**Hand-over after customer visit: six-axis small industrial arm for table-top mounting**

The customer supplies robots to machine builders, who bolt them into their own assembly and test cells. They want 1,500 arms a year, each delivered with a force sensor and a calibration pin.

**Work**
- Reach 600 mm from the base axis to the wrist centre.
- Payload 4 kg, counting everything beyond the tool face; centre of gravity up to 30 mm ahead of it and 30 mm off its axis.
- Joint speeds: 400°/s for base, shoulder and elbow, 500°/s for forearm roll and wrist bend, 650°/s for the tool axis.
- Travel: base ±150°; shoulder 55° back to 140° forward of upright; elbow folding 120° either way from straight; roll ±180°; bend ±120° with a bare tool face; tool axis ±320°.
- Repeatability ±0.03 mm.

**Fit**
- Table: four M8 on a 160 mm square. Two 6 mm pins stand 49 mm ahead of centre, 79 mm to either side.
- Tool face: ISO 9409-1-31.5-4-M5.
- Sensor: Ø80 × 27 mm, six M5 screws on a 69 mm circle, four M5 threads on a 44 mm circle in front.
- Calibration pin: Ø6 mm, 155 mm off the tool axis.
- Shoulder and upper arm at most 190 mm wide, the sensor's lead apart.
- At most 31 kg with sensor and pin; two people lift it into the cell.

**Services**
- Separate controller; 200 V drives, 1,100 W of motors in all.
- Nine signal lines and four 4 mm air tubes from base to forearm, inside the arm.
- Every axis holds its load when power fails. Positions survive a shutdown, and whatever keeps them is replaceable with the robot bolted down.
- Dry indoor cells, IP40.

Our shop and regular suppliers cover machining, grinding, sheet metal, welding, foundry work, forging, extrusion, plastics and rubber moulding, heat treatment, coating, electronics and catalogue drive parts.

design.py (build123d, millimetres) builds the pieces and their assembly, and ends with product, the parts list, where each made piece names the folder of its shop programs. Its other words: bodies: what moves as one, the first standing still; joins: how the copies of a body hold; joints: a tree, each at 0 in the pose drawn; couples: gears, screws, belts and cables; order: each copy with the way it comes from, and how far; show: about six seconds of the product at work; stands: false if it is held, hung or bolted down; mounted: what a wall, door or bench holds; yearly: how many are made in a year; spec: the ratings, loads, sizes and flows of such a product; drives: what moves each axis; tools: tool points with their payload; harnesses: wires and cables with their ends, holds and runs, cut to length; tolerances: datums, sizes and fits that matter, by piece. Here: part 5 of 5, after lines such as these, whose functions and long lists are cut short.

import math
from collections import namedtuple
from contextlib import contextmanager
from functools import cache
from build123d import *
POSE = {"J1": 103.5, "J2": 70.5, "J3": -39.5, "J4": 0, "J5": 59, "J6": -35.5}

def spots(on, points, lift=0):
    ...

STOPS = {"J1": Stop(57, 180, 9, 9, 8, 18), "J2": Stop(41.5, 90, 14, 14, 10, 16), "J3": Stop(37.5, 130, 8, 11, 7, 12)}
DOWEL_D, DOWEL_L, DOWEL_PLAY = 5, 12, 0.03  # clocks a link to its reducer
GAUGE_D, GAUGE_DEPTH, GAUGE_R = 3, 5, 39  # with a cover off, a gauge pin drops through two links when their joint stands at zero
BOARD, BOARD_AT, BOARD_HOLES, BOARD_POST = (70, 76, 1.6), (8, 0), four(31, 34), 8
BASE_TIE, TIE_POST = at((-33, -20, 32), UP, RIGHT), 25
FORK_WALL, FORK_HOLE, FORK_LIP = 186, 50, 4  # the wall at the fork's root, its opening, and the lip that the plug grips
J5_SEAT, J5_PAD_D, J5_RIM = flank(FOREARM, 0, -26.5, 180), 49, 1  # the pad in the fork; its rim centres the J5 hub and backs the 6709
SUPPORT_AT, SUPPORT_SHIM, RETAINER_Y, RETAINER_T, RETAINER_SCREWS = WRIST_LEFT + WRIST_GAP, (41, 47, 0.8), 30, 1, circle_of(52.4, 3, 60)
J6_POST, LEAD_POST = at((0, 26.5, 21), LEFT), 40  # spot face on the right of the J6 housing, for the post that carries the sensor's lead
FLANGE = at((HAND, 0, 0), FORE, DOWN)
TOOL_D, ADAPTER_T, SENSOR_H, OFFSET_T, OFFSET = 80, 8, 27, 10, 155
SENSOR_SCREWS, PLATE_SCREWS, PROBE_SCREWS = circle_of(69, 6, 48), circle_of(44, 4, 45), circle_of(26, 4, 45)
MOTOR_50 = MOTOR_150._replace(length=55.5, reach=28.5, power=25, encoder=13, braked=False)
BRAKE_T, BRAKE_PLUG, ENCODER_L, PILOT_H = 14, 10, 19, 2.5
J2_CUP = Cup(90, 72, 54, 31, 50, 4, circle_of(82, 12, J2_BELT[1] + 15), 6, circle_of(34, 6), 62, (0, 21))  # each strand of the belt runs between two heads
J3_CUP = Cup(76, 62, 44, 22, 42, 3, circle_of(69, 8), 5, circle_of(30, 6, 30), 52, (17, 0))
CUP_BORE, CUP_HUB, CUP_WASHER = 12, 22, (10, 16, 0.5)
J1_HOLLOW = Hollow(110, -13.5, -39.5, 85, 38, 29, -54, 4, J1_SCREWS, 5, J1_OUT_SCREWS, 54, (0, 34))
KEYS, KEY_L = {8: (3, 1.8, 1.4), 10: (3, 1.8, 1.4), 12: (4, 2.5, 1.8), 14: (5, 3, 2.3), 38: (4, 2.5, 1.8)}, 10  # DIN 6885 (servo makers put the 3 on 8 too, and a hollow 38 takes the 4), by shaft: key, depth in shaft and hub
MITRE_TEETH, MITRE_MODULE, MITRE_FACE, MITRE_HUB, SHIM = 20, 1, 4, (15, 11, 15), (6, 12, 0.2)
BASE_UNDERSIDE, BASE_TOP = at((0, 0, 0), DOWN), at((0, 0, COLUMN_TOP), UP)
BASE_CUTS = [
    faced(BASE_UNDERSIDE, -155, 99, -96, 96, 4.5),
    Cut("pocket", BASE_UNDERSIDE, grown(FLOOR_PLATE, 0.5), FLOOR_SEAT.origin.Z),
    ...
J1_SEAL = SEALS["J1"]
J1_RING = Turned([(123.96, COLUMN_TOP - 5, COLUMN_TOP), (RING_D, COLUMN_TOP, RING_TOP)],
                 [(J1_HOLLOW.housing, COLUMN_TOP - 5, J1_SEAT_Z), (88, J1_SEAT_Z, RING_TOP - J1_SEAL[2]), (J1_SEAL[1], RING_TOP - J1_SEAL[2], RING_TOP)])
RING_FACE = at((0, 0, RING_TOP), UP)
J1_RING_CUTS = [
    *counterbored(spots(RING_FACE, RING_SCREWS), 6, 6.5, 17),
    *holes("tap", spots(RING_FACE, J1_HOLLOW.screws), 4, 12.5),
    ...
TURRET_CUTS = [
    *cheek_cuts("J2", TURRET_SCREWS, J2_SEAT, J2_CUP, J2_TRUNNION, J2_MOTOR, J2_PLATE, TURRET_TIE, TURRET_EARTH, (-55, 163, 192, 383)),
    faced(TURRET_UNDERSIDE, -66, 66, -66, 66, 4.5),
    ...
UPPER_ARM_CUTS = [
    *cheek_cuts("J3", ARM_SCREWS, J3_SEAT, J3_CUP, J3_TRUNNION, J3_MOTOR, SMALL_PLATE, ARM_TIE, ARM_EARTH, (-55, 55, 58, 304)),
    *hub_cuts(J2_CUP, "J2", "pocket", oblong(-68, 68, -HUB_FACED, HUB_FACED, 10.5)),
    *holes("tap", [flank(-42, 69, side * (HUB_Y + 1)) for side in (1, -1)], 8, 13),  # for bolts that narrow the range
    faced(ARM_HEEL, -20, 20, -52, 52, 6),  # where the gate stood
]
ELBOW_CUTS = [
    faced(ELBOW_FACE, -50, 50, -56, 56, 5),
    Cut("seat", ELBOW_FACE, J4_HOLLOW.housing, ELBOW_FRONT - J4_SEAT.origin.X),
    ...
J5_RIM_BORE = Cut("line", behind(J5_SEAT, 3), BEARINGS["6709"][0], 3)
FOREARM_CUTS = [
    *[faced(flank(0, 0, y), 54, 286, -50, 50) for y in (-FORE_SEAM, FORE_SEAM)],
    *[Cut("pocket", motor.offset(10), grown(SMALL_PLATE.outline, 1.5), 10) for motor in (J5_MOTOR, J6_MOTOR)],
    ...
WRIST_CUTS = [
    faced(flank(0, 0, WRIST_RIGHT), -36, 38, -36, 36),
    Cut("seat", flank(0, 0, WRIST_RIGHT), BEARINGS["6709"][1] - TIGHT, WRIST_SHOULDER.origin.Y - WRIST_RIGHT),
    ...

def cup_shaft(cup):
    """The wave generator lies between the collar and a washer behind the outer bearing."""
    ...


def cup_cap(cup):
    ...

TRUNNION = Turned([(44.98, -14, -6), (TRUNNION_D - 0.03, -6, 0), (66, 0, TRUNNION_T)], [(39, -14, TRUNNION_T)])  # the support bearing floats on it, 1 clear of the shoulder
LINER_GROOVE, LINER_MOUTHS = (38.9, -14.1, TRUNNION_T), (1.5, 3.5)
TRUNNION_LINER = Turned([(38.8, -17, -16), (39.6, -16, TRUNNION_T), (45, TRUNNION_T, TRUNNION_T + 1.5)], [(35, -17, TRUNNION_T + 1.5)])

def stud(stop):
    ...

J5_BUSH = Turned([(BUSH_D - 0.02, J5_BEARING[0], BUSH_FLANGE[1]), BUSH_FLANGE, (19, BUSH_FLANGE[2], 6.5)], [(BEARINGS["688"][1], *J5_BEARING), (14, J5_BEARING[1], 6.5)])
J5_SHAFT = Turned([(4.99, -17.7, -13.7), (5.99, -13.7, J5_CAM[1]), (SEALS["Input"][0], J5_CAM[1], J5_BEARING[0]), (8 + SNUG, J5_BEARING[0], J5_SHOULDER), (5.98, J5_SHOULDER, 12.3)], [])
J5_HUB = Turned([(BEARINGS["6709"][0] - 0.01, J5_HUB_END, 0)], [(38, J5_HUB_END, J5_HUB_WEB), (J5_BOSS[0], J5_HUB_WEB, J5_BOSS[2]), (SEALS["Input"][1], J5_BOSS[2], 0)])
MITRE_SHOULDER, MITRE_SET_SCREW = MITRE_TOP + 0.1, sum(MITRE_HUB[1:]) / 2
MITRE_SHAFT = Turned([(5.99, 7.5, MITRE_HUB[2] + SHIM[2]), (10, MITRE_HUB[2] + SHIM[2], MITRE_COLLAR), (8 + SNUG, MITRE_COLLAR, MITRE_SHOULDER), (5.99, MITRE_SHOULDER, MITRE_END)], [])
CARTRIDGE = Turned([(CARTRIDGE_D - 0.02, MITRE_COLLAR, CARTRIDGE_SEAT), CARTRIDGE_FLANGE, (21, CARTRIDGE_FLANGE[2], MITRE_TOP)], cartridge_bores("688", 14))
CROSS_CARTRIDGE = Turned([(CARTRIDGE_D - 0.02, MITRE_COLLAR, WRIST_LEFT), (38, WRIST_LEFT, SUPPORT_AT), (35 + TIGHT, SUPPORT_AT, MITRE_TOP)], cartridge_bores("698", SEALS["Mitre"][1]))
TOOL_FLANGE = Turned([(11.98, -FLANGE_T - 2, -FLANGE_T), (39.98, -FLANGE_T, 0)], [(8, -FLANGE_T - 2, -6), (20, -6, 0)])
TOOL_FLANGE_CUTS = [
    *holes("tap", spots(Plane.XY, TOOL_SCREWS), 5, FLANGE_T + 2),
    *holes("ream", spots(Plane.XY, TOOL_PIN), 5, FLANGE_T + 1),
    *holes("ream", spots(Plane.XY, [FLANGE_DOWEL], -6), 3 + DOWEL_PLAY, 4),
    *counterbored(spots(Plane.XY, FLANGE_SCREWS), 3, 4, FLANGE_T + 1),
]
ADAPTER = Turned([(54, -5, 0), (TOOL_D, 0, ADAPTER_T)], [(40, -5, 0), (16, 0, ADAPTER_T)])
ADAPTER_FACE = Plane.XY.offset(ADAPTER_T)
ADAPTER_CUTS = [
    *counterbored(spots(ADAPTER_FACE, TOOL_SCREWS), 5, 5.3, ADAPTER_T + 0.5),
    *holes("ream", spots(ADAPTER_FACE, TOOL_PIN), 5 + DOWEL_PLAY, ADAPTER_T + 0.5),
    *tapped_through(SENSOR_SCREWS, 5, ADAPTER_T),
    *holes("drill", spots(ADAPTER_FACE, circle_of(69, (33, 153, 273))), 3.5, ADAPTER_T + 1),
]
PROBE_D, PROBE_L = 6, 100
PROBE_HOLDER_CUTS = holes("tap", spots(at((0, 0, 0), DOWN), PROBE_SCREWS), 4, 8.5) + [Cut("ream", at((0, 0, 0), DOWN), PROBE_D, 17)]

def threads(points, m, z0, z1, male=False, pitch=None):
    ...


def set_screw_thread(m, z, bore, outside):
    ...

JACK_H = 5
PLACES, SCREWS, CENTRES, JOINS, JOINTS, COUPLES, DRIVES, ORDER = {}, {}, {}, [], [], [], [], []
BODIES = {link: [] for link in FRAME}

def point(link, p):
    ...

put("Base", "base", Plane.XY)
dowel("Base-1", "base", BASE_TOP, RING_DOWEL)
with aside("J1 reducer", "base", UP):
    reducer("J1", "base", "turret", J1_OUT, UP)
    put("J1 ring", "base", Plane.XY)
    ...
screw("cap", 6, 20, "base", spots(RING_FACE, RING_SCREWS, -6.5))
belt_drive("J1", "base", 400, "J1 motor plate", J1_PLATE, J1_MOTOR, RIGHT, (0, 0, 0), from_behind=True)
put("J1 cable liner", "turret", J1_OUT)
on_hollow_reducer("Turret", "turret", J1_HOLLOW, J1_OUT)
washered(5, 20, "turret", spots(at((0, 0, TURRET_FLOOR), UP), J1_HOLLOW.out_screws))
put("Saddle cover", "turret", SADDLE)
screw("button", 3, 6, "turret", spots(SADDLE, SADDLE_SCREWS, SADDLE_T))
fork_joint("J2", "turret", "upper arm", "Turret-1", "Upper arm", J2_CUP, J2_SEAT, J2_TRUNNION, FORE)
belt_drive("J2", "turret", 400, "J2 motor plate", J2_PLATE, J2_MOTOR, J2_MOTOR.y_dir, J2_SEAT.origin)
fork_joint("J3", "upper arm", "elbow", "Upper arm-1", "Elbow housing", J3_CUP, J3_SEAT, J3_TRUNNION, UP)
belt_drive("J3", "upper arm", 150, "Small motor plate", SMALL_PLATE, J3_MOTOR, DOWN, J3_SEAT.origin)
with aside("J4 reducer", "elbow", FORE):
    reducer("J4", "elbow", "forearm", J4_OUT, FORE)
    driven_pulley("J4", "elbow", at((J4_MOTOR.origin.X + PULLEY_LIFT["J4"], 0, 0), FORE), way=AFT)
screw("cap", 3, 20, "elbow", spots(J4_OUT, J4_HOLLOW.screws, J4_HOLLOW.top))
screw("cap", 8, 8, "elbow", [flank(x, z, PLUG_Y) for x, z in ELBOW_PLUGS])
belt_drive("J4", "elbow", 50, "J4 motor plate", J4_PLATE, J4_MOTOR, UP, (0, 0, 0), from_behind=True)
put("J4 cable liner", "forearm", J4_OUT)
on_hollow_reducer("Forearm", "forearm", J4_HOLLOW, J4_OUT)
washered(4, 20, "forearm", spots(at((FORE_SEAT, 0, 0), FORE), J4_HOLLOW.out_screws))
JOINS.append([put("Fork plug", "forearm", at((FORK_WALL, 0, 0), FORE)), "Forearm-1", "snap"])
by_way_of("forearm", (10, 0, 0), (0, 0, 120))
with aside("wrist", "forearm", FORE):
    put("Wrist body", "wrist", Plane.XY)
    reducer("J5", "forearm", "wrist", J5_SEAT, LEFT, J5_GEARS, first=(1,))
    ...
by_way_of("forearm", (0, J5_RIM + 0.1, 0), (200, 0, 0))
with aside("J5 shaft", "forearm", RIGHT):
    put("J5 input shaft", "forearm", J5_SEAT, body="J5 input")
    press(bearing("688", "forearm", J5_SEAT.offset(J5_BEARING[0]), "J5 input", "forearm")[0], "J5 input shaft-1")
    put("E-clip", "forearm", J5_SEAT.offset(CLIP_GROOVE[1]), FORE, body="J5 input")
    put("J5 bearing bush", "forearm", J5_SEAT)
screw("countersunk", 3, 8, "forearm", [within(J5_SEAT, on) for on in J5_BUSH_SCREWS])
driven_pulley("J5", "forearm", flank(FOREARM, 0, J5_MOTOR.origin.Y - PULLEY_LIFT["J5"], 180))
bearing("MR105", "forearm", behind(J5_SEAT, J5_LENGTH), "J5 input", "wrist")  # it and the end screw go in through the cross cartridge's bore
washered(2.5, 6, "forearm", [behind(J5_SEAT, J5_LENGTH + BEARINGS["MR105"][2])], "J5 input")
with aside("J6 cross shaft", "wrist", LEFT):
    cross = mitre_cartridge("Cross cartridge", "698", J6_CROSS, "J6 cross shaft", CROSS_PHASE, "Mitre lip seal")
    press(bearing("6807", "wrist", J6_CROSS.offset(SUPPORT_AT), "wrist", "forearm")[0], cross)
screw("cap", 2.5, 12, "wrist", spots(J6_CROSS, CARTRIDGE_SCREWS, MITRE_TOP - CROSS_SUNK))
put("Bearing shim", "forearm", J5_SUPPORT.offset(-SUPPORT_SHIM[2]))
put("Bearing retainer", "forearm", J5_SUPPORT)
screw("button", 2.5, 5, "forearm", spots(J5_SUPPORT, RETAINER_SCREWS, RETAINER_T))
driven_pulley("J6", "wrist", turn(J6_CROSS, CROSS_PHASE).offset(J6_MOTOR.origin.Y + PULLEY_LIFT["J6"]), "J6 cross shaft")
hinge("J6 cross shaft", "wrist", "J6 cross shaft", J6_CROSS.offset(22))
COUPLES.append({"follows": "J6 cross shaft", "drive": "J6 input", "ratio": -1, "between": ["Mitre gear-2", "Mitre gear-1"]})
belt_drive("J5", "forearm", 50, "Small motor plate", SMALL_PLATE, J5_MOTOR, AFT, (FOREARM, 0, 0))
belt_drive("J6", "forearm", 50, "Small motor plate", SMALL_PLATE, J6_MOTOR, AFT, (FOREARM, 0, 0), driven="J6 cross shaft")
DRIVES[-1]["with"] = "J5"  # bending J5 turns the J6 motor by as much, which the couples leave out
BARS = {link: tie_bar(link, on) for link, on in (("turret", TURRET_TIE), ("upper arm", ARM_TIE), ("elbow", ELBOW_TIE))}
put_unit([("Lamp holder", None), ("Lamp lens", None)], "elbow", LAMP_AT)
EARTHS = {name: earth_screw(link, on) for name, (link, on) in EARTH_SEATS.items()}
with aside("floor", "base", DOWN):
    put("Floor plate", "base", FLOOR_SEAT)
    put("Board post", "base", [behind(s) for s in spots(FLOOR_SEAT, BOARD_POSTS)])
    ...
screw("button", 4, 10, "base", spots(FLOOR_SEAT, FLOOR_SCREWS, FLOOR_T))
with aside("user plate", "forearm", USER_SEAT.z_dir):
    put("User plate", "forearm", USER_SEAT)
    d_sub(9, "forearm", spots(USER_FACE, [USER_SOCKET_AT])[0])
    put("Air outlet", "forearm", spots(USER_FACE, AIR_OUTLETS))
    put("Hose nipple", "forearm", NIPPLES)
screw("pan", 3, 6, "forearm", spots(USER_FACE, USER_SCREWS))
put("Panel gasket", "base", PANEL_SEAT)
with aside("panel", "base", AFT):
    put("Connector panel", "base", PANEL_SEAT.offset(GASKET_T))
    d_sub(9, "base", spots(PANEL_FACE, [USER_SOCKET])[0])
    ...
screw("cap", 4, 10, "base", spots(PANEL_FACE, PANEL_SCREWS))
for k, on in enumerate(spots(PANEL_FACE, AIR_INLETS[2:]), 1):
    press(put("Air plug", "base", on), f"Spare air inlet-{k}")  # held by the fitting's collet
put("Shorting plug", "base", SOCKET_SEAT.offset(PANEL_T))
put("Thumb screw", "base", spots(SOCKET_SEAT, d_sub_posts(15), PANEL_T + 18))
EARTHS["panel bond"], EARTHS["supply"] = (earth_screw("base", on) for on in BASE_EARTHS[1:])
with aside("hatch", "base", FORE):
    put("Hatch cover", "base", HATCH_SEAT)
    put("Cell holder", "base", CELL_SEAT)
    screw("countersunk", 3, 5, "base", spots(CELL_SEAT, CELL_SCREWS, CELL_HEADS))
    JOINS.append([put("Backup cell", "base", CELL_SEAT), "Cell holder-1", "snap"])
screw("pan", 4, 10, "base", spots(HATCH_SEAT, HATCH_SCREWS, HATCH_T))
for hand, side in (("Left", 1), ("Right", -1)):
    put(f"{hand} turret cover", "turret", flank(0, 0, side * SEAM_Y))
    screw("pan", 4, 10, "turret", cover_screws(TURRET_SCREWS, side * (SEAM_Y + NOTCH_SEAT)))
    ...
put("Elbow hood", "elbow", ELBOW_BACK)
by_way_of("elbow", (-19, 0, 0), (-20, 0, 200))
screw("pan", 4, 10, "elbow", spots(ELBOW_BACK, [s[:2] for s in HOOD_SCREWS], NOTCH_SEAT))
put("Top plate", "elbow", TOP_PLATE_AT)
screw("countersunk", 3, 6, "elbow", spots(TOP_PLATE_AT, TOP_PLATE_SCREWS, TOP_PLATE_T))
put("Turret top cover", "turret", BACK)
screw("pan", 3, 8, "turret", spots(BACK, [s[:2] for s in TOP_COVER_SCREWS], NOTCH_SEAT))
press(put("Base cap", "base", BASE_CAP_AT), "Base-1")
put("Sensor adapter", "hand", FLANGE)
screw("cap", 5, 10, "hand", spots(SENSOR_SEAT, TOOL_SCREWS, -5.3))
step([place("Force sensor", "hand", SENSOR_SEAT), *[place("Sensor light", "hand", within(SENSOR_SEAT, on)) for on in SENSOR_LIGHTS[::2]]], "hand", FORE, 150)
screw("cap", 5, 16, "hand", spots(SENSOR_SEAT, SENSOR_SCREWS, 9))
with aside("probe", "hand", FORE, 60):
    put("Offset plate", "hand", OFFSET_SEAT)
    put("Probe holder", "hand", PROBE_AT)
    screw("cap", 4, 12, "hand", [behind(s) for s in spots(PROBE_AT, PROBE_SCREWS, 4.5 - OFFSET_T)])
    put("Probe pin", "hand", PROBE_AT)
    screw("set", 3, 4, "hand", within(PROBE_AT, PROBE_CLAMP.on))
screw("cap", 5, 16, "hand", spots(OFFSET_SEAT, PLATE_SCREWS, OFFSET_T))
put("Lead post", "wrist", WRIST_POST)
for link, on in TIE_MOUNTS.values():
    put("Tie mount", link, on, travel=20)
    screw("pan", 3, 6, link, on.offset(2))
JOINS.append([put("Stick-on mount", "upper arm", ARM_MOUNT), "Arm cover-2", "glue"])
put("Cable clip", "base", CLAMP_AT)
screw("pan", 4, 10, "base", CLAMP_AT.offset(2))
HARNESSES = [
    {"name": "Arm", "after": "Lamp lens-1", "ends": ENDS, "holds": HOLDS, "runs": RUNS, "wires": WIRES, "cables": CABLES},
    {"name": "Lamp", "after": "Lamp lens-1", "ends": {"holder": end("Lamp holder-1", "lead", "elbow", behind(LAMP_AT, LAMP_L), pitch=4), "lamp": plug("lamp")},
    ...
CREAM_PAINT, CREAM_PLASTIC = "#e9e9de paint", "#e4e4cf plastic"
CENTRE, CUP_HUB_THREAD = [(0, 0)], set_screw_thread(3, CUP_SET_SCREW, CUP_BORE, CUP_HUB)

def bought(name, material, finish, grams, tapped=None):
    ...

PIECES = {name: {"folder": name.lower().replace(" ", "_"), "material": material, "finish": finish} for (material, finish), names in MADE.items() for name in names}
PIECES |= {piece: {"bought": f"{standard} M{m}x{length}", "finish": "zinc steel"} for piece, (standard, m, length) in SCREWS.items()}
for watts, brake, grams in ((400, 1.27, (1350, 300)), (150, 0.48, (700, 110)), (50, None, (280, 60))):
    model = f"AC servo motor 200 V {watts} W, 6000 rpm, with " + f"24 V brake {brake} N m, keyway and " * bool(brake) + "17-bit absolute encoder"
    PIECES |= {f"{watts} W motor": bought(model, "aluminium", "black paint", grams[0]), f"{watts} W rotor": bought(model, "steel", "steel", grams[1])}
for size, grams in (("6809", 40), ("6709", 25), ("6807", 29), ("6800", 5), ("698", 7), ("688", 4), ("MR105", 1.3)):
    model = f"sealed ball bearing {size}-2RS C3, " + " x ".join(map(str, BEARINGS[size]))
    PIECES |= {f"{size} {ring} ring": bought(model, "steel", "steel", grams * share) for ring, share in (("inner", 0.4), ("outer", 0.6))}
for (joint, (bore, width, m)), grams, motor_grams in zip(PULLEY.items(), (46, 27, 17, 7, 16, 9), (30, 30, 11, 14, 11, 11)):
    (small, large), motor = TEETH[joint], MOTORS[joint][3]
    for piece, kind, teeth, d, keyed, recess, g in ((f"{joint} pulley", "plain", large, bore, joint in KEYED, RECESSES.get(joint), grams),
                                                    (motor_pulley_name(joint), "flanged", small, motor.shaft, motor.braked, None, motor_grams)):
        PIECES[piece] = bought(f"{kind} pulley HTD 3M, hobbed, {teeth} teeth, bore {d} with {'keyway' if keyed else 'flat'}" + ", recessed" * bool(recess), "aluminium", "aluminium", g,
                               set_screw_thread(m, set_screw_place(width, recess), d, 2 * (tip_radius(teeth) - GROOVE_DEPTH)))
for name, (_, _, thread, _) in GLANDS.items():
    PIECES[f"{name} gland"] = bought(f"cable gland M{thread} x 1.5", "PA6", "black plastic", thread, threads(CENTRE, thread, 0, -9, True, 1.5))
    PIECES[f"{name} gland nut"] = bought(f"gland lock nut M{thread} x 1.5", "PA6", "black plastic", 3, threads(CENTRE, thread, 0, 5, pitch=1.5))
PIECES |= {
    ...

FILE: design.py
    **{f"Brake {part}": bought(f"flat spring-applied brake 24 V 7 W, 0.32 N m, {BRAKE_T} long, bore {MOTOR_50.shaft}", "steel", "zinc steel", grams) for part, grams in (("case", 95), ("disc", 10))},
    "Mitre gear": bought(f"mitre gear, module {MITRE_MODULE}, {MITRE_TEETH} teeth, hardened and ground, bore {SHIM[0]} with flat", "steel", "steel", 9, set_screw_thread(2.5, MITRE_SET_SCREW, SHIM[0], MITRE_HUB[0])),
    "Shim": bought("shim ring DIN 988 {} x {} x {}".format(*SHIM), "steel", "steel", 0.13),  # picked from 0.1 to 0.3 for the backlash
    "Thrust washer": bought("shim ring DIN 988 {} x {} x {}".format(*CUP_WASHER), "steel", "steel", 0.5),
    "Bearing shim": bought("bearing shim ring {} x {} x {}".format(*SUPPORT_SHIM), "steel", "steel", 2.6),  # picked in steps of 0.02 to take up the wrist's end play
    **{f"{width} mm key": bought(f"parallel key DIN 6885 A {width} x {width} x {KEY_L}", "steel", "steel", grams) for width, grams in ((3, 0.7), (4, 1.1), (5, 1.8))},
    "Dowel": {"bought": f"ISO2338 {DOWEL_D}x{DOWEL_L}"},
    "Flange dowel": {"bought": "ISO2338 3x8"},
    "Earth stud": {"bought": "STUD M4x10"},
    "M4 nut": {"bought": "ISO4032 M4"},
    "Backup cell": bought("lithium cell LS14500, AA, 3.6 V 2.6 Ah", "steel", "white plastic", 17),
    "Cell holder": bought("holder for one AA cell, with leads", "PP", "black plastic", 3),
    "Tool pin": {"bought": "ISO2338 5x12"},
    "Probe pin": bought(f"ground gauge pin {PROBE_D} x {PROBE_L}", "steel", "steel", 22),
    "E-clip": {"bought": "DIN6799 6"},
    "Earth lock washer": bought("toothed lock washer M4", "steel", "zinc steel", 0.1),
    "Grease plug": bought("screw plug M10, hexagon socket", "steel", "zinc steel", 10, threads(CENTRE, 10, 0, -8, True)),
    "Fork plug": bought(f"blanking plug {FORK_HOLE}", "LDPE", CREAM_PLASTIC, 3),
    **{name: bought(f"spacer post M3 x {length}, male and female", "brass", "zinc steel", length / 5, threads(CENTRE, 3, 0, -4, True) + threads(CENTRE, 3, length, length - 6))
       for name, length in (("Board post", BOARD_POST), ("Tie post", TIE_POST), ("Lead post", LEAD_POST))},
    "Jack post": bought("D-sub jack post M3", "brass", "zinc steel", 1, threads(CENTRE, 3, 0, -6, True) + threads(CENTRE, 3, JACK_H, 1)),
    "Shorting plug": bought("D-sub 15 shorting plug in a metal hood, pins 1 to 6 bridged to 9 to 14", "zinc", "#b9b3a4 paint", 45),
    "Thumb screw": bought("D-sub locking screw M3, long", "steel", "zinc steel", 4, threads(CENTRE, 3, -10, -16, True)),
    "Air inlet": bought("push-in fitting M5, 4 mm tube, 12 across flats", "brass", "zinc steel", 10, threads(CENTRE, 5, 0, -6, True)),
    "Release collar": bought("push-in fitting M5, 4 mm tube, 12 across flats", "acetal (POM)", "#2a5fb8 plastic", 0.2),
    "Spare air inlet": bought("all-metal push-in fitting M5, 4 mm tube", "brass", "zinc steel", 10, threads(CENTRE, 5, 0, -6, True)),
    "Air plug": bought("blanking plug for a 4 mm push-in fitting", "PA6", "white plastic", 0.5),
    "Air outlet": bought("push-in fitting M5, 4 mm tube, 8 across flats, with inside hexagon", "brass", "#b7a586 paint", 5, threads(CENTRE, 5, 0, -6, True)),
    "Tube coupler": bought("push-in fitting, female M5 with thread sealant, 4 mm tube", "brass", "zinc steel", 5, threads(CENTRE, 5, 0, 5)),
    "Hose nipple": bought("straight barb fitting, female M5 with thread sealant, for 4 x 2.5 PU tube, 7 across flats", "brass", "zinc steel", 1.2, threads(CENTRE, 5, 0, 4.1)),

    "Lamp holder": bought("LED indicator lamp 24 V 0.3 W, orange, M8", "PA6", "black plastic", 3, threads(CENTRE, 8, 0, -7, True)),
    "Lamp lens": bought("LED indicator lamp 24 V 0.3 W, orange, M8", "PC", "#ff6a1e plastic", 1),
    "Force sensor": bought("six-axis force sensor 80 x 27, 24 V 2 W", "aluminium", "black paint", 320, threads(PLATE_SCREWS, 5, SENSOR_H, SENSOR_H - 8)),
    "Sensor light": bought("six-axis force sensor 80 x 27, 24 V 2 W", "PC", "#20e050 plastic", 0.01),
    "Tie mount": bought("screw-on cable tie mount", "PA6", "black plastic", 1),
    "Stick-on mount": bought("self-adhesive cable tie mount 19 x 19", "PA6", "white plastic", 0.6),
    "Cable clip": bought("nylon P-clip 5", "PA6", "white plastic", 1),
}


def fit(on, depth, d, size, position=0.02):
    return {"at": list(on.offset(-depth).origin), "d": d, "size": size, "position": position, "ra": 0.8}


def seat_fits(cuts):
    """A piece's bores for reducers, bearings and dowels; a pressed ring's seat keeps to its drawn size."""
    seats = [cut for cut in cuts if cut.kind in ("seat", "line") or cut.kind == "ream" and cut.size > GAUGE_D]
    return [fit(on, depth / 2, d, "JS6" if kind == "seat" and d % 1 else "H7", 0.03 if kind == "ream" else 0.04) for kind, on, d, depth in seats]


def keyway_fit(cut):
    """Its width is N9, given at its round end."""
    x, y, r = cut.size[0]
    return fit(spots(cut.on, [(x, y)])[0], cut.depth / 2, 2 * r, [-0.03, 0], 0.05) | {"ra": 3.2}


def turned_fits(piece, outside=(), inside=(), seals=()):
    """The numbered steps of a turned piece; those that a ring is pressed on keep to their drawn size, and the bores of lip seals are H8."""
    steps = [(piece.outside[k], "js6" if piece.outside[k][0] % 1 < 0.5 else "h6") for k in outside]
    steps += [(piece.inside[k], "H6") for k in inside] + [(piece.inside[k], "H8") for k in seals]
    return [fit(Plane.XY, -(z0 + z1) / 2, d, size) for (d, z0, z1), size in steps]


TOLERANCES = {name: {"general": "ISO 2768-mK", "features": features} for name, features in {
    "Base": seat_fits(BASE_CUTS),
    "J1 ring": [fit(BASE_TOP, 3, J1_RING.outside[0][0], "h7", 0.03), fit(BASE_TOP, 0, J1_HOLLOW.housing, "H7", 0.03), fit(RING_FACE, 2.5, J1_SEAL[1], "H8", 0.05), *seat_fits(J1_RING_CUTS)],
    "Turret": seat_fits(TURRET_CUTS),
    "Upper arm": seat_fits(UPPER_ARM_CUTS),
    "Elbow housing": seat_fits(ELBOW_CUTS),
    "Forearm": [*seat_fits([cut for cut in FOREARM_CUTS if cut is not J5_RIM_BORE]), fit(J5_SEAT, J5_RIM / 2, J5_RIM_BORE.size, "H7", 0.04)],
    "Wrist body": seat_fits(WRIST_CUTS),
    "Trunnion": [*turned_fits(TRUNNION, (0, 1)), fit(Plane.XY, 5, TRUNNION.inside[0][0], "H9", 0.1)],
    "Trunnion liner": [fit(Plane.XY, 5, LINER_GROOVE[0], "h10", 0.1), fit(Plane.XY, 15, TRUNNION_LINER.outside[1][0], "js10", 0.1)],
    **{name: turned_fits(stud(STOPS[joint]), (1,)) for name, joint in (("J2 stop stud", "J2"), ("Stop stud", "J3"))},
    **{f"{joint} input shaft": turned_fits(cup_shaft(cup)[0], (0, 3, 4, 5)) + [keyway_fit(cut) for cut in cup_shaft(cup)[1]] for joint, cup in (("J2", J2_CUP), ("J3", J3_CUP))},
    **{f"{joint} input cap": turned_fits(cup_cap(cup)[0], (1,), (0,), (1,)) for joint, cup in (("J2", J2_CUP), ("J3", J3_CUP))},
    "J5 input shaft": turned_fits(J5_SHAFT, range(5)),
    "J5 hub": turned_fits(J5_HUB, (0,), (1,), (2,)),
    "J5 bearing bush": turned_fits(J5_BUSH, (0,), (0,)),
    "Mitre shaft": turned_fits(MITRE_SHAFT, (0, 2, 3)),
    "Pinion cartridge": turned_fits(CARTRIDGE, (0,), (0, 2)),
    "Cross cartridge": turned_fits(CROSS_CARTRIDGE, (0, 2), (0, 2), (1,)),
    "Tool flange": [fit(Plane.XY, 3, 20, "H7"), fit(Plane.XY, 3, TOOL_FLANGE.outside[1][0], "js7"), *turned_fits(TOOL_FLANGE, (0,)), *seat_fits(TOOL_FLANGE_CUTS)],
    "Sensor adapter": [fit(Plane.XY, 3, 40, "H7"), fit(ADAPTER_FACE, 3, ADAPTER.inside[1][0], "H7"), *seat_fits(ADAPTER_CUTS)],
    "Probe holder": seat_fits(PROBE_HOLDER_CUTS),
}.items()}

product = {
    "name": "Six-axis industrial robot arm",
    "yearly": 1500,
    "pieces": PIECES,
    "bodies": BODIES,
    "joins": JOINS,
    "joints": JOINTS,  # the bare robot's ranges; beyond -202 and 22 degrees of J3 the forearm lies in the fork, and the controller holds J4 at zero
    "couples": COUPLES,
    "drives": DRIVES,
    "tools": [{"on": "Tool flange-1", "at": point("hand", FLANGE.origin), "payload_kg": 4}],
    "harnesses": HARNESSES,
    "tolerances": TOLERANCES,
    "order": ORDER,
    "stands": False,
    "mounted": ["Base-1"],
    "show": [
        {"move": {"J2": -25, "J3": 5, "J5": 20}, "seconds": 1},
        {"move": {"J1": -175, "J6": -120}, "seconds": 1.5},
        {"move": {"J2": 6, "J3": -8, "J5": 2}, "seconds": 0.8},
        {"move": {"J1": -90, "J2": -40, "J3": -20, "J4": 60, "J5": -20, "J6": 0}, "seconds": 1.4},
        {"move": {joint: 0 for joint in POSE}, "seconds": 1.5},
    ],
    # The arm's 27 kg and the tool's 0.9 kg are estimates; the watts are the six motors' together.
    "spec": {"grams": 27900, "volts": 200, "watts": 1100, "ip": 40, "mates": [["Tool flange-1", "PCD 31.5"]]},
}
